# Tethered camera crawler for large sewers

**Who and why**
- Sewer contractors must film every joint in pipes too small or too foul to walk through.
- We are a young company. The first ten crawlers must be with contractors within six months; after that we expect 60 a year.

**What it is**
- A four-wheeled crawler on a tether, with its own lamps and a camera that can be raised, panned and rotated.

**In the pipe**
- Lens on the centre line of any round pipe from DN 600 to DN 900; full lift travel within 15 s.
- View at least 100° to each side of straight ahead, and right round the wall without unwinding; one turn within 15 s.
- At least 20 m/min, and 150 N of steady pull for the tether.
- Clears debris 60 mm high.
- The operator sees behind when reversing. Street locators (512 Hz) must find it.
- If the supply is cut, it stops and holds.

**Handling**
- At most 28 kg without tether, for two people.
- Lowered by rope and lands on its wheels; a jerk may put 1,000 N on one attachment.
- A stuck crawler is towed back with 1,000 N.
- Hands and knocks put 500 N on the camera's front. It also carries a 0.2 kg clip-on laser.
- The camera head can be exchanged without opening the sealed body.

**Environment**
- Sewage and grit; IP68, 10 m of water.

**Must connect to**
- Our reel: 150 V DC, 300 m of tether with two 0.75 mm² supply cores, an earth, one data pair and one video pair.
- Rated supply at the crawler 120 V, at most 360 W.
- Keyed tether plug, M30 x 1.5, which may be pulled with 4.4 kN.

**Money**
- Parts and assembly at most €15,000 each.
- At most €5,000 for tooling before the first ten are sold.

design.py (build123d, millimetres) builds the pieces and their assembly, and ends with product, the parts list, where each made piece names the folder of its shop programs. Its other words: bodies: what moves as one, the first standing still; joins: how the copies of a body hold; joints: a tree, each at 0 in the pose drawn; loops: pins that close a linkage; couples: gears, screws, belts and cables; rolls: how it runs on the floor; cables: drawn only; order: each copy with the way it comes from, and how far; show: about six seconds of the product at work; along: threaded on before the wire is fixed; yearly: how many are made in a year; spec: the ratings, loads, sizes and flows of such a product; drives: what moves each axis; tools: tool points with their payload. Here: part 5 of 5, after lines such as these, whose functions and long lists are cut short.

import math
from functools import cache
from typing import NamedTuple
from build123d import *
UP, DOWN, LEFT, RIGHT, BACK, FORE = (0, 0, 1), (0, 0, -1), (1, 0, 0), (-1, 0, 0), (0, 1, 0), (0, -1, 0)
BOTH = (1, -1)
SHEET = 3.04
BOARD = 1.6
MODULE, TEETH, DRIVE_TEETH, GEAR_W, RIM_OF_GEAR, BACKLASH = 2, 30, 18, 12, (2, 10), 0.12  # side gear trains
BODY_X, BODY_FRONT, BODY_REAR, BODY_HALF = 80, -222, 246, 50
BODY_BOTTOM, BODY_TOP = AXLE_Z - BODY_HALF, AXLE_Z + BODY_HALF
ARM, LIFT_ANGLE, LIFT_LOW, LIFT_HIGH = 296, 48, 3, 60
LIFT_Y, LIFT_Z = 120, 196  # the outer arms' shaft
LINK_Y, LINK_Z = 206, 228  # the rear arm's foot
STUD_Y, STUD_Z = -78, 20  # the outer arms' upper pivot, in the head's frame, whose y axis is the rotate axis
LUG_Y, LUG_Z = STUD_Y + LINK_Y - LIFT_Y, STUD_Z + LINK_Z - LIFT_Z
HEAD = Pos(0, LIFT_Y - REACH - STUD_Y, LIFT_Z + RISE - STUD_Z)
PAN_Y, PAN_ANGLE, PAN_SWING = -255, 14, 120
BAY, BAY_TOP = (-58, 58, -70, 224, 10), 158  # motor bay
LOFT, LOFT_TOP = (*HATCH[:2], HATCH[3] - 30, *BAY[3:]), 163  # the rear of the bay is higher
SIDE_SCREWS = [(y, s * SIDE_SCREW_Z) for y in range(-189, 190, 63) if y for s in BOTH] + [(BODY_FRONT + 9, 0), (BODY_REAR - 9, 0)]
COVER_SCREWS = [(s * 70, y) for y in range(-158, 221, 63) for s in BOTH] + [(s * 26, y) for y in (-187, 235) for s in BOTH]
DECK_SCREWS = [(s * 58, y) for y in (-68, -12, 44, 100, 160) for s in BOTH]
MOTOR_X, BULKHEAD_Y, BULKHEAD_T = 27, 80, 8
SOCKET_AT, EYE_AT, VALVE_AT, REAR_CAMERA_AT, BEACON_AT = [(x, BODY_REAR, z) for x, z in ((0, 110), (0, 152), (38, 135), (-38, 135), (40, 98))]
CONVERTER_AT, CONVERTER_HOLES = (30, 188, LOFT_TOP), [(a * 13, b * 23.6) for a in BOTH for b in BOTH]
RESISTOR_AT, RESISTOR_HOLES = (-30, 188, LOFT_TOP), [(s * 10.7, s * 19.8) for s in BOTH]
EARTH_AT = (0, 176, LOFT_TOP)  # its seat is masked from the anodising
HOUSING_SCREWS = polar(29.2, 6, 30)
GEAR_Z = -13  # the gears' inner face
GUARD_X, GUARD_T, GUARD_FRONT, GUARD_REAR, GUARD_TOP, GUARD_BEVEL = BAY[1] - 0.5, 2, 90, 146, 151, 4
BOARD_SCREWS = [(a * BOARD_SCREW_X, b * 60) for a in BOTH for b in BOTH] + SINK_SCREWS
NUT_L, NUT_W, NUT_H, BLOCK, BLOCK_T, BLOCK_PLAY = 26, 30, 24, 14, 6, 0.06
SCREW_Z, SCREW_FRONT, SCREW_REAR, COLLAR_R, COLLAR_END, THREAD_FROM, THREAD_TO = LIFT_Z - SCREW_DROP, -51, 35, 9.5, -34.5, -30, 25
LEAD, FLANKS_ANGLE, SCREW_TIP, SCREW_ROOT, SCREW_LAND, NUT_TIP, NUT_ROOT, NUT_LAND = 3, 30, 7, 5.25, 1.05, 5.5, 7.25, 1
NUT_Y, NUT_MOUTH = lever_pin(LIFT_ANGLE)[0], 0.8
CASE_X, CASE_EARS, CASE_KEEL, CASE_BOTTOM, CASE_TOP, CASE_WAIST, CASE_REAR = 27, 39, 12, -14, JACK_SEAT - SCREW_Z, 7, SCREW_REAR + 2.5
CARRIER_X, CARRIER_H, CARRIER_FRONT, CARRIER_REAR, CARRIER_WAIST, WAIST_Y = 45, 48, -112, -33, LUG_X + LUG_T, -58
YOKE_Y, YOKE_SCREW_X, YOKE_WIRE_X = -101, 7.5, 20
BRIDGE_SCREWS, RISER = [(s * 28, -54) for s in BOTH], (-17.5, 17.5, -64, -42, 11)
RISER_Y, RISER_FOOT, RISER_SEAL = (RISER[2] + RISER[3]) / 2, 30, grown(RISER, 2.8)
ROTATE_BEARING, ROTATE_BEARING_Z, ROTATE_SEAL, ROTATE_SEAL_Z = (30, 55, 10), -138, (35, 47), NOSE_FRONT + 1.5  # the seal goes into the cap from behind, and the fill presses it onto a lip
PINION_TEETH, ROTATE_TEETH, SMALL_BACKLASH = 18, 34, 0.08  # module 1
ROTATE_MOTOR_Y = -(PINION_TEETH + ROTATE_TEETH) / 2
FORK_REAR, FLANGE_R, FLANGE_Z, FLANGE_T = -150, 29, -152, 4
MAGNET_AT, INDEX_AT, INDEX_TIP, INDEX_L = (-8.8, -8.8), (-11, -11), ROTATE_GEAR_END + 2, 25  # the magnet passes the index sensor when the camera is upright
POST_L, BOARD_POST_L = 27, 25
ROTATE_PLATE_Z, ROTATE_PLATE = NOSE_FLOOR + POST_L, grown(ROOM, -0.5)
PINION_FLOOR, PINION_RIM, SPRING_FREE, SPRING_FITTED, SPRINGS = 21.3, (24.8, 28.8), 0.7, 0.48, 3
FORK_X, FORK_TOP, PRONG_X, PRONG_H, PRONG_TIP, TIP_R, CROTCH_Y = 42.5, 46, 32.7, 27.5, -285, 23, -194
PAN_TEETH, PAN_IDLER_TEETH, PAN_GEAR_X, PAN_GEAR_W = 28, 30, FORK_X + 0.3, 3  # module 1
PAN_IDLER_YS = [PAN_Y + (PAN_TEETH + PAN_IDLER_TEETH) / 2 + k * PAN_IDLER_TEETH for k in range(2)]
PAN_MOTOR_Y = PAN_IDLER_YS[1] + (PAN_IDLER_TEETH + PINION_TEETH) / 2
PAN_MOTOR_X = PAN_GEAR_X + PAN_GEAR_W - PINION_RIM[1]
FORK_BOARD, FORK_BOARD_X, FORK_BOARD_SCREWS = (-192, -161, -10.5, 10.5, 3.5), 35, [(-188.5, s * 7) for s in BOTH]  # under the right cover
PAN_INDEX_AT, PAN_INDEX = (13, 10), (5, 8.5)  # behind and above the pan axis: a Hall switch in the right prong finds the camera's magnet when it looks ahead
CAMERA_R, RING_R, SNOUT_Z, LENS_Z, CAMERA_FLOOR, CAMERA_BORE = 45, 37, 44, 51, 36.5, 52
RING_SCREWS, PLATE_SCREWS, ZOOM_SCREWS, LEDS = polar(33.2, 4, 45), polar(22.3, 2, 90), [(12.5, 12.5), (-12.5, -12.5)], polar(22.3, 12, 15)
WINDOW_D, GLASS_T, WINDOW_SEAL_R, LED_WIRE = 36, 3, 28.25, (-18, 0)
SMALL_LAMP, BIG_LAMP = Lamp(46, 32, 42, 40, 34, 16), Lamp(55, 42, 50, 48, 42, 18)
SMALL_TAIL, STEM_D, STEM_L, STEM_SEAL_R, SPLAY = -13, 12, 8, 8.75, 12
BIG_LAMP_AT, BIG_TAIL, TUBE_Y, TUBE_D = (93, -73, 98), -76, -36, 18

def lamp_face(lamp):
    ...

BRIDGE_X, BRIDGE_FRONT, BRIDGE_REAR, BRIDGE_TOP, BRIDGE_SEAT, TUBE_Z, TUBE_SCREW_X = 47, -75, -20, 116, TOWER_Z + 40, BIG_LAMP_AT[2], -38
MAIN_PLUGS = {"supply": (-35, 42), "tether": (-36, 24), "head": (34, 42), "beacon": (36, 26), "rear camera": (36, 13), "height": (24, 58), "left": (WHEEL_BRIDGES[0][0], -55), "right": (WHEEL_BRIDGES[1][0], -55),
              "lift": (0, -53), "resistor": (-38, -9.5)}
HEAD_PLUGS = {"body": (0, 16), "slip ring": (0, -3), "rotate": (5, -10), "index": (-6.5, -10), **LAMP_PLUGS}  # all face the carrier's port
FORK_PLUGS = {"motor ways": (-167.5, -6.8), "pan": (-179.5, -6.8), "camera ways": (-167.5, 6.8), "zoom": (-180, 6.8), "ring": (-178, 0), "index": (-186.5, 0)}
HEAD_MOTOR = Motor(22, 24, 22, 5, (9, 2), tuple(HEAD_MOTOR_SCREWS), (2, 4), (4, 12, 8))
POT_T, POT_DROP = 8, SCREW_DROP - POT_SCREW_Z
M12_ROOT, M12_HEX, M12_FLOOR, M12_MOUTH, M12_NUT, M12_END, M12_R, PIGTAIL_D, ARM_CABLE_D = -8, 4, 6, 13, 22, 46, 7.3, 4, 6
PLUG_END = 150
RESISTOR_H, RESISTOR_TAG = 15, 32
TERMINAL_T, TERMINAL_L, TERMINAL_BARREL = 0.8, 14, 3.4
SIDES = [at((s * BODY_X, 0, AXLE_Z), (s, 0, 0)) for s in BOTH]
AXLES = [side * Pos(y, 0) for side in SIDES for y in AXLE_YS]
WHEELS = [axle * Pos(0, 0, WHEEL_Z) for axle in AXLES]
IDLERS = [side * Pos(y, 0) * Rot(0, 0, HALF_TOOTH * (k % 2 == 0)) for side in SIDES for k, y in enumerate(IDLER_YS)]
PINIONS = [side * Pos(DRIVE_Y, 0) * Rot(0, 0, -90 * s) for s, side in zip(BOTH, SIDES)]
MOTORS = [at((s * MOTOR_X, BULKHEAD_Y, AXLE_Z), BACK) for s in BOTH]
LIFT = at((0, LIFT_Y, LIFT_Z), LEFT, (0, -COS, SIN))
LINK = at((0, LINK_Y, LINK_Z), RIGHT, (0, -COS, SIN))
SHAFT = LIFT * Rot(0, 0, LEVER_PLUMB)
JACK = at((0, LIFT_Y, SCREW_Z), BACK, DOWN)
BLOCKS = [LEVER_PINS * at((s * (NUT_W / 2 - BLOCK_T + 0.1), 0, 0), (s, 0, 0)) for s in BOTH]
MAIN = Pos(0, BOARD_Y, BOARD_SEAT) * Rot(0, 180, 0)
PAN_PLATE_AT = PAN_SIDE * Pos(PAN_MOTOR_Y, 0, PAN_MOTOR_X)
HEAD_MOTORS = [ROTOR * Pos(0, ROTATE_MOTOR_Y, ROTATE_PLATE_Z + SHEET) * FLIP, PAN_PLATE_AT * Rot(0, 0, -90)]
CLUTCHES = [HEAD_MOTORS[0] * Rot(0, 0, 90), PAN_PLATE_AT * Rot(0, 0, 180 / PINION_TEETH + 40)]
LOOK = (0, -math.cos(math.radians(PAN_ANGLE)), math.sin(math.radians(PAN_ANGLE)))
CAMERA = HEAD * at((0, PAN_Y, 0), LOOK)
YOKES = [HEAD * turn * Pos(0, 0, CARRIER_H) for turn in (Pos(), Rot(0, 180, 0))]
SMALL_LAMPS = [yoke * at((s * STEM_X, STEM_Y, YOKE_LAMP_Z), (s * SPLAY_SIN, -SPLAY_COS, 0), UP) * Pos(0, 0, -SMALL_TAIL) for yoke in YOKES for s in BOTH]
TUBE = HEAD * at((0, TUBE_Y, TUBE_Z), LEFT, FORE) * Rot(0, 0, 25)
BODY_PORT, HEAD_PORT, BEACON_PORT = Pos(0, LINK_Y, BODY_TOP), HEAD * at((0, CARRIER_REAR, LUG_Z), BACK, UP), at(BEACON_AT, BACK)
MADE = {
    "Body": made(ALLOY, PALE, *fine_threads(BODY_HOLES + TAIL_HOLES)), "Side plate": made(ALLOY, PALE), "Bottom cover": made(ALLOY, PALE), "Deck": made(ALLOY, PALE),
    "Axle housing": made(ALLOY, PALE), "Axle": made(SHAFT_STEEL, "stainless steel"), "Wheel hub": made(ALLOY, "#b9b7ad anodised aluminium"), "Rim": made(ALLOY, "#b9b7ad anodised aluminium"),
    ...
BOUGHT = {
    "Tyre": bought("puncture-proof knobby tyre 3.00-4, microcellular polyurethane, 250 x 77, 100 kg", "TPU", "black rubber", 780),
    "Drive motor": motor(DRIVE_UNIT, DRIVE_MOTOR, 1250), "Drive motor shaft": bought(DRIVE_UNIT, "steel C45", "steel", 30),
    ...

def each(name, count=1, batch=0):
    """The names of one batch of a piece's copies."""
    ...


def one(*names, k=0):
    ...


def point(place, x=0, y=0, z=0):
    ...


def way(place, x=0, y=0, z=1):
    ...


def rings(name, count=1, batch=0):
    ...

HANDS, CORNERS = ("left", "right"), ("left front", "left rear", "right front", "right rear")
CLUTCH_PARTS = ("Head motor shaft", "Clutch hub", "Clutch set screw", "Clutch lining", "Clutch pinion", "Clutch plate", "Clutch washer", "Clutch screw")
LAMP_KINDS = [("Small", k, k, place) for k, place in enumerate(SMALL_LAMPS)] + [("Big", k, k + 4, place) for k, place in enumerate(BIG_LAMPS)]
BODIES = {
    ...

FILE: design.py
    "rotate pinion": one(*CLUTCH_PARTS) + each("Clutch spring", SPRINGS),
    "fork": [*one("Fork", "Rotate shaft", "Rotate bearing inner", "Rotate washer", "Flange seal", "Rotate key", "Rotate gear", "Index magnet", "Rotate circlip", "Slip ring rotor", "Pan motor plate"), "Head motor-2", *each("Head motor screw", 3, 1),
             "Clutch sleeve-2", "Fork board-1", "Pan index sensor-1", *each("Fork board screw", 2),
             *[c for name, count in {"Flange screw": 4, "Fork cover": 2, "Fork cover seal": 2, "Fork cover screw": 10, "Pan plate screw": 2, "Pan idler pin": 2, "Pan bearing outer": 2}.items() for c in each(name, count)]],
    "pan pinion": one(*CLUTCH_PARTS, k=1) + each("Clutch spring", SPRINGS, 1),
    "pan idler 1": ["Pan idler-1"],
    "pan idler 2": ["Pan idler-2"],
    "camera": [*one("Camera housing", "Camera plate", "Zoom module", "Zoom lens", "LED board", "Window seal", "Window", "Lens ring", "Pan gear", "Pan drive axle", "Pan wire axle", "Lens hood", "Pan magnet"),
               *[c for name, count in {"Light pipe": len(LEDS), "Zoom screw": 2, "LED board screw": 2, "Lens ring screw": 4, "Pan axle seal": 2, "Pan neck seal": 2, "Pan thrust washer": 2, "Pan bearing inner": 2}.items() for c in each(name, count)]],
}

JOINS = [
    *[[inner, f"Axle-{k + 1}", "press"] for k in range(4) for inner, _ in rings("Axle", 2, k)],
    *[[*one(a, b, k=k), "press"] for k in range(4) for a, b in (("Axle seal", "Axle housing"), ("Gear key", "Axle"), ("Wheel key", "Axle"))],
    *[[*one("Tyre", "Wheel hub", k=k), "press"] for k in range(4)],  # stretched onto the barrel, and pinched between the flanges
    *[join for k in range(8) for join in ([f"Idler pin-{k + 1}", "Body-1", "press"], [*one("Idler bush", "Idler gear", k=k), "press"])],
    *[[*one(name, "Pinion shaft", k=k), "press"] for k in range(2) for name in ("Inboard bearing inner", "Pinion bearing inner", "Mitre key")],
    *[[a, b, "press"] for (inner, outer), gear in zip(rings("Mitre", 2), each("Mitre gear", 2, 1)) for a, b in ((inner, gear), (outer, "Mitre plate-1"))],
    ["Contact insert-1", "Tether socket-1", "glue"],
    *[[bush, "Deck-1", "press"] for bush in each("Lift bush", 2)],
    ["Lift key-1", "Lift shaft-1", "press"], ["Potentiometer rotor-1", "Lift shaft-1", "press"],
    *[[a, b, "press"] for inner, outer in rings("Front jack") + rings("Rear jack") for a, b in ((inner, "Lead screw-1"), (outer, "Lift housing-1"))],
    *[[bush, link, "press"] for bush, link in zip(each("Pivot bush", 6), [*each("Pivot cheek", 2), "Carrier-1", "Carrier-1", *each("Outer arm", 2)])],
    *[[pin, f"{link}-1", "press"] for name, link in {"Cable keeper": "Rear arm", "Carrier dowel": "Carrier", "Pan idler pin": "Fork", "Lever pin": "Lift lever", "Lift housing dowel": "Deck",
                                                    "Mitre plate dowel": "Motor bulkhead", "Bulkhead dowel": "Body"}.items() for pin in each(name, 2)],
    *[[pad, "Deck-1", "glue"] for pad in each("Gap pad", 2)],  # by their own adhesive
    ["Pan magnet-1", "Camera housing-1", "glue"], ["Pan index sensor-1", "Fork-1", "glue"],
    *[[inset, "Lens ring-1", "glue"] for inset in ["Window-1", "Lens hood-1", *each("Light pipe", len(LEDS))]],
    ["Rotate seal-1", "Bearing cap-1", "press"], ["Rotate bearing inner-1", "Rotate shaft-1", "press"], ["Rotate key-1", "Rotate shaft-1", "press"],
    ["Slip ring rotor-1", "Rotate shaft-1", "glue"],  # a dab of silicone, which pulls free
    ["Zoom lens-1", "Zoom module-1", "glue"],  # as it comes from the module's maker
    ["Index magnet-1", "Rotate gear-1", "glue"], ["Tube grommet-1", "Lamp tube-1", "press"],
    *[[inner, axle, "press"] for (inner, _), axle in zip(rings("Pan", 2), one("Pan drive axle", "Pan wire axle"))],
    *[[f"LED module-{n + 1}", f"{size} lamp body-{k + 1}", "glue"] for size, k, n, _ in LAMP_KINDS],
]


def hinge(name, on, place, axis, moves=None, **more):
    return {"name": name, "type": "hinge", "on": on, "moves": moves or name, "at": point(place), "axis": list(axis), **more}


def couple(follows, drive, ratio, *between):
    return {"follows": follows, "drive": drive, "ratio": ratio, "between": list(between)}


LIFT_RANGE = [LIFT_LOW - LIFT_ANGLE, LIFT_HIGH - LIFT_ANGLE]  # the controller's, by the potentiometer; the cradle and the nut's stop lie just beyond
JOINTS = [
    *[hinge(f"{corner} wheel", "chassis", WHEELS[k], LEFT) for k, corner in enumerate(CORNERS)],
    *[hinge(f"{hand} idler {n + 1}", "chassis", IDLERS[4 * k + n] * Pos(0, 0, GEAR_Z + GEAR_W / 2), LEFT) for k, hand in enumerate(HANDS) for n in range(4)],
    *[joint for k, hand in enumerate(HANDS) for joint in (hinge(f"{hand} pinion", "chassis", PINIONS[k], LEFT), hinge(f"{hand} motor", "chassis", MOTORS[k], BACK))],
    hinge("lift", "chassis", LIFT, RIGHT, "arms", range=LIFT_RANGE),
    {"name": "lift nut", "type": "slide", "on": "chassis", "moves": "lift nut", "at": point(JACK, z=NUT_Y), "axis": BACK},
    *[{"name": f"{hand} block", "type": "slide", "on": "lift nut", "moves": f"{hand} block", "at": point(block, z=BLOCK_T / 2), "axis": UP} for hand, block in zip(HANDS, BLOCKS)],
    hinge("lead screw", "chassis", JACK, BACK),
    hinge("level", "arms", HEAD * Pos(0, STUD_Y, STUD_Z), LEFT, "carrier", range=LIFT_RANGE),
    hinge("rear arm", "chassis", LINK, RIGHT, range=LIFT_RANGE),
    hinge("rotate", "carrier", HEAD * Pos(0, ROTATE_BEARING_Z + 4, 0), BACK, "fork"),
    hinge("rotate pinion", "carrier", HEAD_MOTORS[0], BACK),
    hinge("pan", "fork", CAMERA, RIGHT, "camera", range=[-PAN_SWING - PAN_ANGLE, PAN_SWING - PAN_ANGLE]),  # the controller's, counted from the index; the lens ring would meet the fork 3 degrees further
    *[hinge(f"pan idler {k + 1}", "fork", HEAD * Pos(PAN_GEAR_X + PAN_GEAR_W / 2, y, 0), RIGHT) for k, y in enumerate(PAN_IDLER_YS)],
    hinge("pan pinion", "fork", PAN_PLATE_AT, RIGHT),
]

COUPLES = [
    *[c for k, hand in enumerate(HANDS) for c in (
        couple(f"{hand} pinion", f"{hand} rear wheel", -TEETH / DRIVE_TEETH, f"Pinion shaft-{k + 1}", f"Axle gear-{2 * k + 2}"),
        couple(f"{hand} motor", f"{hand} pinion", BOTH[k], f"Mitre gear-{k + 3}", f"Mitre gear-{k + 1}"),
        couple(f"{hand} idler 4", f"{hand} pinion", -DRIVE_TEETH / TEETH, f"Idler gear-{4 * k + 4}", f"Pinion shaft-{k + 1}"),
        *[couple(f"{hand} idler {n}", f"{hand} idler {n + 1}", -1, f"Idler gear-{4 * k + n}", f"Idler gear-{4 * k + n + 1}") for n in (3, 2, 1)],
        couple(f"{hand} front wheel", f"{hand} idler 1", -1, f"Axle gear-{2 * k + 1}", f"Idler gear-{4 * k + 1}"),
    )],
    couple("lead screw", "lift nut", -360 / LEAD, "Lead screw-1", "Lift nut-1"),
    couple("rotate pinion", "rotate", -ROTATE_TEETH / PINION_TEETH, "Clutch pinion-1", "Rotate gear-1"),
    couple("pan idler 1", "pan", -PAN_TEETH / PAN_IDLER_TEETH, "Pan idler-1", "Pan gear-1"),
    couple("pan idler 2", "pan idler 1", -1, "Pan idler-2", "Pan idler-1"),
    couple("pan pinion", "pan idler 2", -PAN_IDLER_TEETH / PINION_TEETH, "Clutch pinion-2", "Pan idler-2"),
]


def put(copies, source=None, travel=None):
    copies = [copies] if isinstance(copies, str) else list(copies)
    return {"put": copies, **({"from": list(source), "travel": travel} if source else {})}


def group(name, first, *steps):
    return {"group": name, "steps": [put(first), *steps]}


def axle_steps(k):
    out, back = way(AXLES[k]), way(AXLES[k], z=-1)
    near, far = rings("Axle", 2, k)
    return [group(f"axle {k}", f"Axle-{k + 1}", put(near, back, 40), put(far, out, 50)),
            group(f"axle unit {k}", f"Axle housing-{k + 1}", put(f"Axle seal-{k + 1}", back, 55), put(f"@axle {k}", back, 80))]  # a fitting sleeve takes the lip over keyseat and shoulder


def side_steps(k):
    out, back, axles = way(SIDES[k]), way(SIDES[k], z=-1), (2 * k, 2 * k + 1)
    pair = lambda name: each(name, 2, k)
    return [*[step for n in range(4 * k, 4 * k + 4) for step in (group(f"idler {n}", f"Idler gear-{n + 1}", put(f"Idler bush-{n + 1}", out, 15)), put(f"@idler {n}", out, 25))],
            *[step for n in axles for step in axle_steps(n)],
            group(f"side {k}", f"Side plate-{k + 1}", put(pair("Housing seal"), out, 5), *[put(f"@axle unit {n}", out, 30) for n in axles], put(each("Housing screw", 2 * len(HOUSING_SCREWS), k), back, 35),
                  put(pair("Gear key"), way(AXLES[axles[0]], 1, 0, 0), 10), put(pair("Axle gear"), back, 20), put(pair("Axle circlip"), back, 6), put(f"Side seal-{k + 1}", back, 20)),
            put(f"@side {k}", out, 25), put(each("Side screw", len(SIDE_SCREWS), k) + each("Lower side screw", 2, k), out, 25),
            put(f"Lowering eye-{k + 1}", out, 10), put(each("Lowering eye screw", 2, k), out, 30)]


def pinion_steps(k):
    out, back, radial = way(SIDES[k]), way(SIDES[k], z=-1), way(PINIONS[k], 1, 0, 0)
    near, far = rings("Inboard", 1, k) + rings("Pinion", 1, k)
    return [group(f"pinion {k}", f"Pinion shaft-{k + 1}", put(near, back, 30), put(far, out, 10), put(f"Mitre spacer-{k + 1}", back, 22), put(f"Mitre key-{k + 1}", radial, 30)),
            put(f"@pinion {k}", out, 45), {"put": [f"Mitre gear-{k + 1}"], "path": [[20 * v for v in back], [0, 0, -80]]}, put(f"Mitre set screw-{k + 1}", radial, 60),
            put(each("Idler pin", 4, k), out, 25)]


def head_motor_steps(k):
    out = way(HEAD_MOTORS[k])
    stack = [*one("Clutch lining", "Clutch pinion", "Clutch plate", k=k), *each("Clutch spring", SPRINGS, k), *one("Clutch washer", "Clutch screw", k=k)]
    return [put(one("Head motor", "Head motor shaft", k=k), way(HEAD_MOTORS[k], z=-1), 20), put(f"Clutch hub-{k + 1}", out, 15), put(f"Clutch set screw-{k + 1}", way(CLUTCHES[k], 1, 0, 0), 40),
            put(f"Clutch sleeve-{k + 1}", out, 25), put(each("Head motor screw", 3, k), out, 30), *[put(part, out, 15) for part in stack]]


def fork_cover_steps(k):
    out = way(SIDES[k])
    return [put(f"Fork cover seal-{k + 1}", out, 6), put(f"Fork cover-{k + 1}", out, 8), put(each("Fork cover screw", 5, k), out, 15)]


def lamp_group(size, k, n, place):
    return group(f"lamp {n}", f"{size} lamp body-{k + 1}", put(f"LED module-{n + 1}", way(place), 22), *[put(f"{size} {part}-{k + 1}", way(place), 22) for part in ("reflector", "lamp seal", "lamp glass", "bezel")])


BACKWARD = way(CAMERA, z=-1)
ORDER = [
    put("Body-1"), put("Gear guard-1", DOWN, 90), put(each("Guard screw", 4), DOWN, 95),
    *pinion_steps(0), *pinion_steps(1),
    group("mitres", "Mitre plate-1", *[put(bearing, BACK, 10) for bearing in rings("Mitre", 2)], put(each("Mitre gear", 2, 1), BACK, 10)),
    group("motors", "Motor bulkhead-1", put(each("Mitre plate dowel", 2), BACK, 25), *[put(one("Drive motor", "Drive motor shaft", k=k), FORE, 35) for k in range(2)], put(each("Drive motor screw", 8), BACK, 35),
          put("@mitres", BACK, 25), put(each("Mitre plate screw", 2), BACK, 30)),
    {"put": ["@motors"], "path": [[0, -10, 0], [0, 0, -90]]}, put(each("Bulkhead dowel", 2), DOWN, 95), put(each("Bulkhead screw", 2), DOWN, 95),
    *side_steps(0), *side_steps(1),
    put(one("Converter", "Brake resistor"), DOWN, 95), put(each("Converter screw", 4) + each("Resistor screw", 2), DOWN, 100), *[put(f"Earth {part}-1", DOWN, 100) for part in ("terminal", "washer", "screw")],
    group("socket", "Tether socket-1", put("Contact insert-1", BACK, 45), put("Socket seal-1", FORE, 20)), put("@socket", BACK, 20), put(each("Socket screw", 4), BACK, 40),
    put(one("Towing eye", "Fill valve", "Rear camera", "Beacon socket"), BACK, 25), put(each("Towing eye screw", 2), BACK, 30), put("Beacon-1", BACK, 25), put("Body socket-1", UP, 10),  # each lead goes through its hole first, plug and all
    group("lead screw", "Lead screw-1", put(rings("Front jack")[0], FORE, 12)),
    group("lift motor", "Lift motor plate-1", put(one("Lift motor", "Lift motor shaft"), FORE, 25), put(each("Lift motor screw", 4), BACK, 30)),
    group("jack", "Lift housing-1", put(rings("Rear jack")[0], FORE, 90), put("Jack shim-1", FORE, 80), put("Lift nut-1", UP, 35), {**put("@lead screw", FORE, 90), "lead": LEAD, "at": point(JACK)},
          put("@lift motor", FORE, 20), put(each("Lift plate screw", 4), FORE, 145)),
    group("lever", "Lift lever-1", *[step for k, s in enumerate(BOTH) for step in (put(f"Lever pin-{k + 1}", way(SIDES[k]), 15), {"put": [f"Slide block-{k + 1}"], "path": [[-7 * s, 0, 0], [0, 0, -20]]})]),
    group("lift shaft", "Lift shaft-1", put("Lift key-1", way(SHAFT, 1, 0, 0), 10)),
    *[group(f"lift bush {k}", f"Lift bush-{k + 1}", put(f"Lift bush seal-{k + 1}", way(SIDES[k], z=-1), 15)) for k in range(2)],
    group("deck", "Deck-1", put("Vent plug-1", UP, 15), put(each("Gap pad", 2), DOWN, 40), put("Main board-1", DOWN, 40), put(each("Main board screw", len(BOARD_SCREWS)), DOWN, 45),
          put("@lever", DOWN, 50), put(one("Potentiometer", "Potentiometer rotor"), DOWN, 45),
          put("@lift shaft", LEFT, 150), put("Lever set screw-1", way(SHAFT, 0, 1, 0), 35), put(each("Lift housing dowel", 2), DOWN, 20),
          *[put(part, way(SIDES[k]), 40) for k in range(2) for part in (f"Lift shaft seal-{k + 1}", f"@lift bush {k}")],
          put("@jack", DOWN, 35), put(each("Lift housing screw", 4), DOWN, 50), put("Potentiometer screw-1", RIGHT, 60), put("Deck seal-1", DOWN, 35)),
    put("@deck", UP, 40), put(each("Deck screw", len(DECK_SCREWS)), UP, 65),  # the looms are plugged while the deck stands on edge beside the hatch
    group("bottom", "Bottom cover-1", put("Bottom seal-1", UP, 15)), put("@bottom", DOWN, 20), put(each("Bottom screw", len(COVER_SCREWS)), DOWN, 15),
    *[step for k in range(2) for step in (group(f"cheek {k}", f"Pivot cheek-{k + 1}", put(f"Pivot bush-{k + 1}", way(SIDES[k], z=-1), 12)), put(f"@cheek {k}", UP, 60))],
    put(each("Cheek screw", 4), UP, 75),
    group("rear arm", "Rear arm-1", put(each("Cable keeper", 2), LEFT, 45)), put("@rear arm", UP, 50),
    *[put(f"{part}-{k + 1}", way(SIDES[k]), 70) for k in range(2) for part in ("Pivot screw", "Pivot cap", "Cap screw")],
    group("zoom", "Camera plate-1", put(one("Zoom module", "Zoom lens"), BACKWARD, 12), put(each("Zoom screw", 2), LOOK, 15), put("LED board-1", LOOK, 10)),
    group("lens ring", "Lens ring-1", put("Window-1", BACKWARD, 10), put("Lens hood-1", BACKWARD, 10), put(each("Light pipe", len(LEDS)), BACKWARD, 10)),
    group("camera", "Camera housing-1", put("Pan magnet-1", RIGHT, 6), *[put(f"Pan thrust washer-{k + 1}", way(SIDES[k]), 5) for k in range(2)]),
    group("pan motor", "Pan motor plate-1", *head_motor_steps(1)),
    group("drive axle", "Pan drive axle-1", put("Pan axle seal-1", LEFT, 15), put("Pan neck seal-1", RIGHT, 15)),
    group("wire axle", "Pan wire axle-1", put("Pan axle seal-2", RIGHT, 15), put("Pan neck seal-2", LEFT, 15)),
    group("fork", "Fork-1", put("Flange seal-1", BACK, 6), put("Rotate shaft-1", BACK, 6), put(each("Flange screw", 4), BACK, 50), put("@camera", FORE, 80), put("@drive axle", LEFT, 25), put("@wire axle", RIGHT, 25),
          put(rings("Pan", 2)[0], LEFT, 12), put(rings("Pan", 2)[1], RIGHT, 12), put("Pan gear-1", LEFT, 6), put("@pan motor", LEFT, 85), put(each("Pan plate screw", 2), LEFT, 35), put(each("Pan idler pin", 2), LEFT, 12),
          put("Pan idler-1", LEFT, 6), put("Pan idler-2", LEFT, 6),
          *fork_cover_steps(0), put("Fork board-1", RIGHT, 12), put(each("Fork board screw", 2), RIGHT, 15), put("Pan index sensor-1", RIGHT, 12),
          # the camera is still open: its two leads go out through the hollow axle to the fork board before it is closed
          put("@zoom", LOOK, 65), put(each("LED board screw", 2), LOOK, 16), *[put(part, LOOK, 12) for part in ("Window seal-1", "@lens ring")], put(each("Lens ring screw", 4), LOOK, 15)),
    group("rotate motor", "Rotate motor plate-1", put(one("Slip ring", "Slip ring rotor"), FORE, 15), put(each("Slip ring screw", 2), FORE, 25), put("Index sensor-1", BACK, 25), put("Index nut-1", BACK, 8),
          *head_motor_steps(0)),
    group("rotate gear", "Rotate gear-1", put("Index magnet-1", BACK, 5)),
    *[lamp_group(*kind) for kind in LAMP_KINDS],
    group("carrier", "Carrier-1", put(each("Carrier dowel", 2), FORE, 10), put("Head socket-1", BACK, 65), *[put(f"Pivot stud-{k + 1}", way(SIDES[k]), 15) for k in range(2)],
          *[{"put": [f"Pivot bush-{k + 3}"], "path": [[-11 * s, 0, 0], [0, 30, 0]]} for k, s in enumerate(BOTH)]),
    *[group(f"yoke {k}", f"Lamp yoke-{k + 1}", *[put(part, way(SMALL_LAMPS[n]), 12) for n in (2 * k, 2 * k + 1) for part in (f"Stem seal-{n + 1}", f"@lamp {n}")], put(each("Yoke seal", 2, k), way(yoke, z=-1), 10))
      for k, yoke in enumerate(YOKES)],
    group("tube", "Lamp tube-1", put("Tube grommet-1", way(TUBE, 1, 0, 0), 8), put("Tube collar seal-1", LEFT, 65), put("Tube seal-1", RIGHT, 65)),
    group("bridge", "Lamp bridge-1", put("@tube", LEFT, 140), put("Tube set screw-1", BACK, 10), *[put(part, way(SIDES[k]), 25) for k in range(2) for part in (f"Tube end seal-{k + 1}", f"@lamp {k + 4}")],
          put(each("Lamp set screw", 2), BACK, 60), put("Bridge seal-1", DOWN, 5)),
    group("bearing cap", "Bearing cap-1", put("Rotate seal-1", BACK, 10)),
    group("carrier cover", "Carrier cover-1", put("Fill valve-2", BACK, 12), put("Carrier cover seal-1", FORE, 8)),
    group("head", "Rotate housing-1", put(rings("Rotate")[0], FORE, 22), put("Bearing cap seal-1", FORE, 12), put("@bearing cap", FORE, 12), put(each("Bearing cap screw", 8), FORE, 20),
          put("@fork", FORE, 40), put("Rotate washer-1", BACK, 20), {"put": ["Rotate key-1"], "path": [[-2.2, 0, 0], [0, 20, 0]]}, put("@rotate gear", BACK, 20), put("Rotate circlip-1", BACK, 10),
          put(each("Plate post", 4), BACK, 25), put("@rotate motor", BACK, 30), put(each("Post screw", 4), BACK, 65), put(each("Board post", 3), BACK, 60),
          *fork_cover_steps(1),  # once the slip ring's two plugs, which pass the rotate shaft endwise and one by one, are on the fork board
          put("Carrier seal-1", BACK, 70), put("@carrier", BACK, 75), put(each("Upper head screw", 2) + each("Lower head screw", 2), BACK, 90),
          *[step for k, yoke in enumerate(YOKES) for step in (put(f"@yoke {k}", way(yoke), 30), put(each("Yoke screw", 2, k), way(yoke), 45))], put("@bridge", UP, 25), put(each("Bridge screw", 2), UP, 65),
          # every lead now hangs out of the port
          put("Head board-1", BACK, 45), put(each("Head board screw", 3), BACK, 45), put("@carrier cover", BACK, 12), put(each("Carrier cover screw", 4), BACK, 15)),
    put("@head", FORE, 40), *[put(f"Pivot screw-{k + 3}", way(SIDES[k]), 40) for k in range(2)],
    {"put": ["Body plug-1"], "path": [[0, 0, 10], [0, 60, 0]]}, put("Head plug-1", BACK, 80),  # the arm cable is plugged from outside, with both rooms shut
    *[step for k in range(2) for out in [way(SIDES[k])] for step in (group(f"arm {k}", f"Outer arm-{k + 1}", put(f"Pivot bush-{k + 5}", way(SIDES[k], z=-1), 12)), put(f"@arm {k}", out, 20),
                                                                   put(one("Arm washer", k=k), out, 10), put(f"Arm screw-{k + 1}", out, 20), put(f"Pivot screw-{k + 5}", out, 35))],
    *[step for k in range(4) for out in [way(AXLES[k])] for step in (
        group(f"wheel {k}", f"Wheel hub-{k + 1}", put(f"Tyre-{k + 1}", out, 55), put(f"Rim-{k + 1}", out, 70), put(each("Rim screw", 4, k), out, 80)),
        put(f"Wheel thrust ring-{k + 1}", out, 30), put(f"Wheel key-{k + 1}", way(AXLES[k], 1, 0, 0), 10), put(f"@wheel {k}", out, 25), put(f"Wheel washer-{k + 1}", out, 70), put(f"Wheel screw-{k + 1}", out, 85))],
    group("plug", "Tether plug-1", put("Plug seal-1", FORE, 15)), put("@plug", BACK, 20),
]


def run(body, place, corners, d):
    """Points and directions along straights and bends of 3.3 diameters' radius, from corners in the frame of place."""
    corners = [Vector(point(place, *corner)) for corner in corners]
    ways = [(b - a).normalized() for a, b in zip(corners, corners[1:])]
    spots = [(corners[0], ways[0])]
    for corner, a, b in zip(corners[1:], ways, ways[1:]):
        reach = 3.3 * d * math.tan(math.radians(a.get_angle(b)) / 2)
        spots += [(corner - a * reach, a), (corner + b * reach, b)]
    spots.append((corners[-1], ways[-1]))
    return [[body, [round(v, 2) for v in p], [round(v, 3) + 0.0 for v in w]] for p, w in spots]


def cable(d, colour, *runs):
    return {"d": d, "finish": f"{colour} rubber", "through": [spot for body, place, corners in runs for spot in run(body, place, corners, d)]}


def to_main_board(plug, *corners):
    """A run in the body that ends by rising into one of the main board's sockets."""
    x, y, z = point(MAIN, *MAIN_PLUGS[plug], BOARD + 7)
    return "chassis", Pos(), [*corners, (corners[-1][0], y, corners[-1][2]), (x, y, z)]


def head_plug(plug, off=5):
    """The mouth of one of the head board's sockets, or a point behind it, in the head's frame."""
    x, z = HEAD_PLUGS[plug]
    return -x, ROTATE_PLATE_Z + SHEET + BOARD_POST_L + BOARD + off, z


def round_the_board(plug, x, z, off):
    """The corners of a lead that passes the head board's edge at x, z and turns back into its socket."""
    return [(x, head_plug(plug, off)[1], z), head_plug(plug, off), head_plug(plug)]


def fork_plug(plug):
    """The corners of a lead that turns from under the right cover into one of the fork board's sockets."""
    y, z = FORK_PLUGS[plug]
    return [(COVER_LANE, y, -z), (-FORK_BOARD_X - BOARD - 4, y, -z)]


def small_lamp_wire(k):
    s, level = BOTH[k % 2], BOTH[k // 2]  # level: the upper or the lower yoke
    side, local, lane = s * level, HEAD.inverse() * SMALL_LAMPS[k], 5.5 + 5 * level
    drop, plug = point(local, z=SMALL_TAIL - 11), f"{HANDS[side < 0]} {('upper', 'lower')[k // 2]} lamp"
    return cable(1.4, "red", ("carrier", HEAD, [point(local, z=0.5), drop, (side * YOKE_WIRE_X, YOKE_Y, level * 56), (side * 21.5, YOKE_Y, lane), (side * 23.7, -88, lane), *round_the_board(plug, side * 23.7, lane, 19 + 3 * level)]))


def big_lamp_wire(s, hand):
    plug = f"{hand} big lamp"
    return cable(1.4, "red", ("carrier", HEAD, [(s * BIG_LAMP_AT[0], BIG_LAMP_AT[1] + lamp_face(BIG_LAMP) - 0.5, TUBE_Z), (s * BIG_LAMP_AT[0], TUBE_Y, TUBE_Z), (s * 1.5, TUBE_Y, TUBE_Z), (s * 1.5, RISER_Y + 4, TUBE_Z - 6),
                                               (s * 1.5, RISER_Y + 4, 80), (s * 7, RISER_Y + 6, 66), (s * 7, RISER_Y + 6, 24), head_plug(plug, 21), head_plug(plug)]))


PIN_ROWS = [(CONVERTER_AT[0], CONVERTER_AT[1] + s * 25.4, LOFT_TOP - 17) for s in BOTH]  # the converter's input and output
CUPS_Y, CUPS_Z = BODY_REAR - 12.5, SOCKET_AT[2]
DUCT_Z, SLACK_Z, RISE_Y = BAY_TOP + 6, 90, GUARD_REAR + 4  # the looms rise behind the gear guard and pass over it, beside the lift housing; each hangs in a service loop, so that the deck lifts off plugged
RESISTOR_END = (RESISTOR_AT[0], RESISTOR_AT[1] - RESISTOR_TAG, LOFT_TOP - RESISTOR_H / 2)
HEAD_LOOM = to_main_board("head", (0, LINK_Y, BODY_TOP + M12_ROOT), (0, LINK_Y, 120), (0, 166, 120), (-22, 166, SLACK_Z - 2), (-44, 204, SLACK_Z - 2), (-44, 196, 134), (-44, RISE_Y, 120), (-42, RISE_Y, DUCT_Z))
ARM_CABLE = [(24, 10.5, 0), (50, 10.5, 0), (100, 9, 10), (160, 8.5, -10), (210, 8.5, 0), (236, 8.5, 0)]  # it snakes in the channel, with slack for the lift's range
SLIP_OUT, COVER_LANE, MOTOR_END = ROTATE_PLATE_Z - 22, -FORK_X - 2.8, HEAD_MOTOR.gearbox + HEAD_MOTOR.can + HEAD_MOTOR.encoder
PAN_MOTOR_END = PAN_MOTOR_X - MOTOR_END + 2.5

# Rails
#   120 V 3 A    from the reel, isolated and watched for earth faults; its stop button and fuse cut it: every drive stops and all three brakes close.
#                300 m of 0.75 mm2 cores, 14 ohm, leave 120 V of the reel's 150 V at the working load of 250 W; a seventh core earths the body at a screw of its own
#   24 V  15 A   converter -> main board J1: wheel and lift motors, brakes; fused at 3 A to the head: lamps. Above 26.5 V a chopper burns what the motors feed back
#   12 V  1 A    main board U1: sonde, rear camera, chopper;  12 V 2 A  head board U1: head motors, zoom module, LED ring, 1 A with both clutches slipping
#   5 V          main board U14: video switches and line driver
#   3.3 V        main board U2 and head board U2: controllers, encoders, potentiometer, index sensors, inclinometer, both pressure sensors, RS485
# Loads
#   left and right wheel motor  3.1 A, 5.2 A peak  DRV8874 U4, U5; brake 0.2 A by Q1, Q2; encoder to U3   one loom each, main board J3, J4 (8.5 A a pin)
#   lift motor                  1 A, 1.4 A peak    DRV8871 U6; brake 0.15 A by Q4; encoder to U3           main board J5
#   brake resistor              5.6 A in pulses    comparator U11, Q5                                      main board J11 (10 A)
#   potentiometer, sonde, rear camera              U3's converter; Q3; video switches U10, U12             main board J6, J7 (to the sonde's socket), J8
#   RS485                                          U7, terminated and biased; U15, U16, D7                 tether -> main board J2, J9 -> arm cable, M12 at both ends -> head board J1
#   video                                          balanced driver U13 with pre-emphasis; U17, U18, D8     head board J1 -> a pair of its own -> main board J9, J2 -> tether
#   rotate motor                0.25 A, 0.5 A peak TB6612 U4, channel A; encoder to U3                     head board J2
#   rotate index sensor                            input of U3                                             head board J4
#   pan motor, pan index sensor 0.25 A, 0.5 A peak TB6612 U4, channel B; encoder and index to U3           head board J3 -> slip ring -> fork board J3, J6
#   zoom module, LED ring       0.25 A, 0.2 A      12 V; Q2                                                head board J3 -> slip ring -> fork board J4, J5 -> hollow pan axle
#   six lamps                   1 A in all         Q1                                                      head board J5 to J10
CABLES = [
    cable(7, "#f0701c", ("chassis", Pos(), [(0, BODY_REAR + 62, CUPS_Z), (0, BODY_REAR + PLUG_END + 10, CUPS_Z), (0, 560, 96), (20, 700, 78)])),
    cable(3, "red", ("chassis", Pos(), [(4, CUPS_Y, CUPS_Z), (4, PIN_ROWS[0][1], CUPS_Z), (*PIN_ROWS[0][:2], CUPS_Z), PIN_ROWS[0]])),
    cable(2, "green and yellow", ("chassis", Pos(), [(0, CUPS_Y, CUPS_Z), (0, 217, CUPS_Z), (-9, 215, 150), (-9, 203, 154), *[(0, EARTH_AT[1] + TERMINAL_L + ahead, LOFT_TOP - TERMINAL_BARREL / 2) for ahead in (5, 0)]])),
    cable(3.5, "red", to_main_board("supply", PIN_ROWS[1], (*PIN_ROWS[1][:2], 126), (34, 204, 126), (40, 204, 100), (40, RISE_Y, 100), (40, RISE_Y, DUCT_Z))),
    cable(3, "grey", to_main_board("tether", (0, CUPS_Y, CUPS_Z - 4), (0, 214, CUPS_Z - 4), (6, 152, SLACK_Z), (27, 152, SLACK_Z), (27, 204, SLACK_Z), (48, 204, SLACK_Z), (46, RISE_Y, SLACK_Z), (46, RISE_Y, DUCT_Z))),
    *[cable(4, "black", ("chassis", Pos(), [(s * MOTOR_X, -48, 118), (s * MOTOR_X, -140, 118), (s * 40, -140, SLACK_Z), (s * 40, -57, SLACK_Z), (s * 40, -57, DUCT_Z), point(MAIN, *MAIN_PLUGS[hand], BOARD + 9)]))
      for s, hand in zip(BOTH, HANDS)],
    cable(3, "black", ("chassis", Pos(), [(16, -38, SCREW_Z), (28, -38, SCREW_Z), (26, -16, 178), (14, -20, 196), point(MAIN, *MAIN_PLUGS["lift"], BOARD + 7)])),
    cable(2, "grey", to_main_board("height", (-CASE_X - POT_T, LIFT_Y, LIFT_Z - 14), (-44, LIFT_Y, 178))),
    cable(2, "yellow", to_main_board("beacon", (BEACON_AT[0], BODY_REAR + M12_ROOT, BEACON_AT[2]), (BEACON_AT[0], 214, BEACON_AT[2]), (-34, 214, BEACON_AT[2]), (-34, 204, 112), (-35, RISE_Y, 112), (-36, RISE_Y, DUCT_Z - 3))),
    cable(2, "grey", to_main_board("rear camera", (REAR_CAMERA_AT[0], BODY_REAR - 20, REAR_CAMERA_AT[2]), (REAR_CAMERA_AT[0], 214, REAR_CAMERA_AT[2]), (-53, 212, SLACK_Z), (-53, 158, SLACK_Z), (-53, 158, 140),
                                   (-47.5, 151, 156), (-47.5, 146, DUCT_Z + 7))),
    cable(2.5, "white", to_main_board("resistor", RESISTOR_END, (*RESISTOR_END[:2], 136), (-16, 196, 136), (14, 196, 136), (22, RISE_Y, 136), (33, RISE_Y, 148), (33, 136, DUCT_Z - 2))),
    cable(1.5, "white", ("chassis", Pos(), [(RESISTOR_AT[0], RESISTOR_AT[1] + s * (RESISTOR_TAG - 1), z) for s, z in ((1, RESISTOR_END[2]), (1, 144), (-1, 144))])),
    cable(PIGTAIL_D, "black", HEAD_LOOM),
    cable(ARM_CABLE_D, "black", ("chassis", BODY_PORT, [(0, 0, M12_NUT + 6), (0, 0, M12_END)]), ("rear arm", LINK, ARM_CABLE), ("carrier", HEAD_PORT, [(0, 0, M12_END), (0, 0, M12_NUT + 6)])),

    cable(PIGTAIL_D, "black", ("carrier", HEAD, [(0, CARRIER_REAR + M12_ROOT, LUG_Z), (0, RISER[2] + 6, LUG_Z), (0, RISER[2] + 6, head_plug("body")[2] + 10), head_plug("body")])),
    cable(2, "black", ("carrier", HEAD, [(0, ROTATE_PLATE_Z + SHEET + MOTOR_END - 2.5, ROTATE_MOTOR_Y + 10), head_plug("rotate", 22), head_plug("rotate")])),
    cable(3, "black", ("carrier", HEAD, [(0, ROTATE_PLATE_Z + 10, 0), (0, -77.5, 0), (11, -78, 31), *round_the_board("slip ring", 11, 31, 16)])),
    cable(1.5, "grey", ("carrier", HEAD, [(-INDEX_AT[0], INDEX_TIP + INDEX_L, INDEX_AT[1]), (15, -76, -17), *round_the_board("index", 15, -17, 20)])),
    *[cable(1.4, "black", ("fork", HEAD, [(0, SLIP_OUT, s * 1.5), (0, FLANGE_Z - 4, s * 1.5), (0, FLANGE_Z - 12, s * 13.5), (-30, -167.5, s * 16.2), (COVER_LANE, -167.5, s * 16.2), *fork_plug(plug)]))
      for s, plug in zip(BOTH, ("motor ways", "camera ways"))],
    cable(1.4, "black", ("fork", HEAD, [(PAN_MOTOR_END, PAN_MOTOR_Y - 3, 9.5), (PAN_MOTOR_END, PAN_MOTOR_Y - 4, 16), (COVER_LANE, PAN_MOTOR_Y - 4, 16), *fork_plug("pan")])),
    cable(0.8, "grey", ("fork", HEAD, [*[(x, PAN_Y + PAN_INDEX_AT[0], PAN_INDEX_AT[1]) for x in (-FORK_X, COVER_LANE)], *fork_plug("index")])),
    cable(1.4, "grey", ("fork", HEAD, [*fork_plug("zoom")[::-1], (COVER_LANE, PAN_Y, -1), (-36, PAN_Y, -1)]), ("camera", CAMERA, [(-26, -1, 0), (-18, -1, 0), (-18, -8, -26), (-8, -8, -26), (-8, -8, -15.5)])),
    cable(1, "red", ("fork", HEAD, [*fork_plug("ring")[::-1], (COVER_LANE, -190, -3), (COVER_LANE, PAN_Y, 1), (-36, PAN_Y, 1)]), ("camera", CAMERA, [(-26, 1, 0), (LED_WIRE[0], 1, 0), (*LED_WIRE, CAMERA_FLOOR - 1)])),
    *[small_lamp_wire(k) for k in range(4)],
    *[big_lamp_wire(s, hand) for s, hand in zip(BOTH, HANDS)],
]

product = {
    "name": "Pipe inspection crawler with lift and pan-and-rotate camera",
    "yearly": 60,
    "pieces": {**{name: {"folder": name.lower().replace(" ", "_"), **piece} for name, piece in MADE.items()}, **BOUGHT},
    "bodies": BODIES,
    "joins": JOINS,
    "joints": JOINTS,
    "loops": [{"between": ["rear arm", "carrier"], "at": point(HEAD, 0, LUG_Y, LUG_Z), "axis": LEFT},
              *[{"between": ["arms", f"{hand} block"], "at": point(block, z=BLOCK_T / 2), "axis": LEFT} for hand, block in zip(HANDS, BLOCKS)]],
    "couples": COUPLES,
    "rolls": {"along": FORE, "wheels": [[f"{corner} wheel", f"Tyre-{k + 1}"] for k, corner in enumerate(CORNERS)]},
    "drives": [
        *[{"joint": f"{hand} rear wheel", "by": one("Drive motor", "Drive motor shaft", k=k), "rated": 12, "peak": 20, "speed": 194, "brake": True} for k, hand in enumerate(HANDS)],
        {"joint": "lift", "by": one("Lift motor", "Lift motor shaft"), "rated": 48, "peak": 65, "speed": 5, "brake": True},  # 2 kN at the nut with a friction of 0.15, on the lever's shortest arm
        {"joint": "rotate", "by": one("Head motor", "Head motor shaft"), "rated": 0.8, "peak": 0.9, "speed": 28},  # the clutches slip at 0.5 N m
        {"joint": "pan", "by": one("Head motor", "Head motor shaft", k=1), "rated": 0.6, "peak": 0.65, "speed": 35},
    ],
    "tools": [{"on": "Lens ring-1", "at": point(CAMERA, z=LENS_Z), "payload_kg": 0.2}],
    "cables": CABLES,
    "order": ORDER,
    "show": [
        {"move": {"lift": LIFT_LOW - LIFT_ANGLE, "pan": -PAN_ANGLE}, "seconds": 1.2},
        {"light": True, "seconds": 0.3},
        {"move": {"roll": 400}, "seconds": 1.5},
        {"move": {"lift": LIFT_HIGH - LIFT_ANGLE}, "seconds": 1.3},
        {"move": {"pan": 90 - PAN_ANGLE}, "seconds": 0.8},
        {"move": {"rotate": 360}, "seconds": 2, "steady": True},
        {"move": {"pan": -60, "lift": 0}, "seconds": 0.9},
    ],
    "spec": {
        "grams": 28000, "volts": 120, "watts": 360, "ip": 68,
        "loads": [
            *[{"in": room, "bar": 1.3} for room in one("Body", "Carrier")],  # dry air, above the 10 m of water outside
            {"on": "Tether plug-1", "newtons": 4400, "way": BACK},
            {"on": "Towing eye-1", "newtons": 1000, "way": BACK},  # a stuck robot is pulled back by it
            {"on": "Towing eye-1", "newtons": 1000, "way": UP},  # a second rope raises the tail by it
            *[{"on": eye, "newtons": 1000, "way": UP} for eye in each("Lowering eye", 2)],  # the robot hangs here in a manhole; either eye bears the whole jerk
            {"on": "Lens ring-1", "newtons": 500, "way": BACKWARD},  # handling of the head
        ],
    },
}
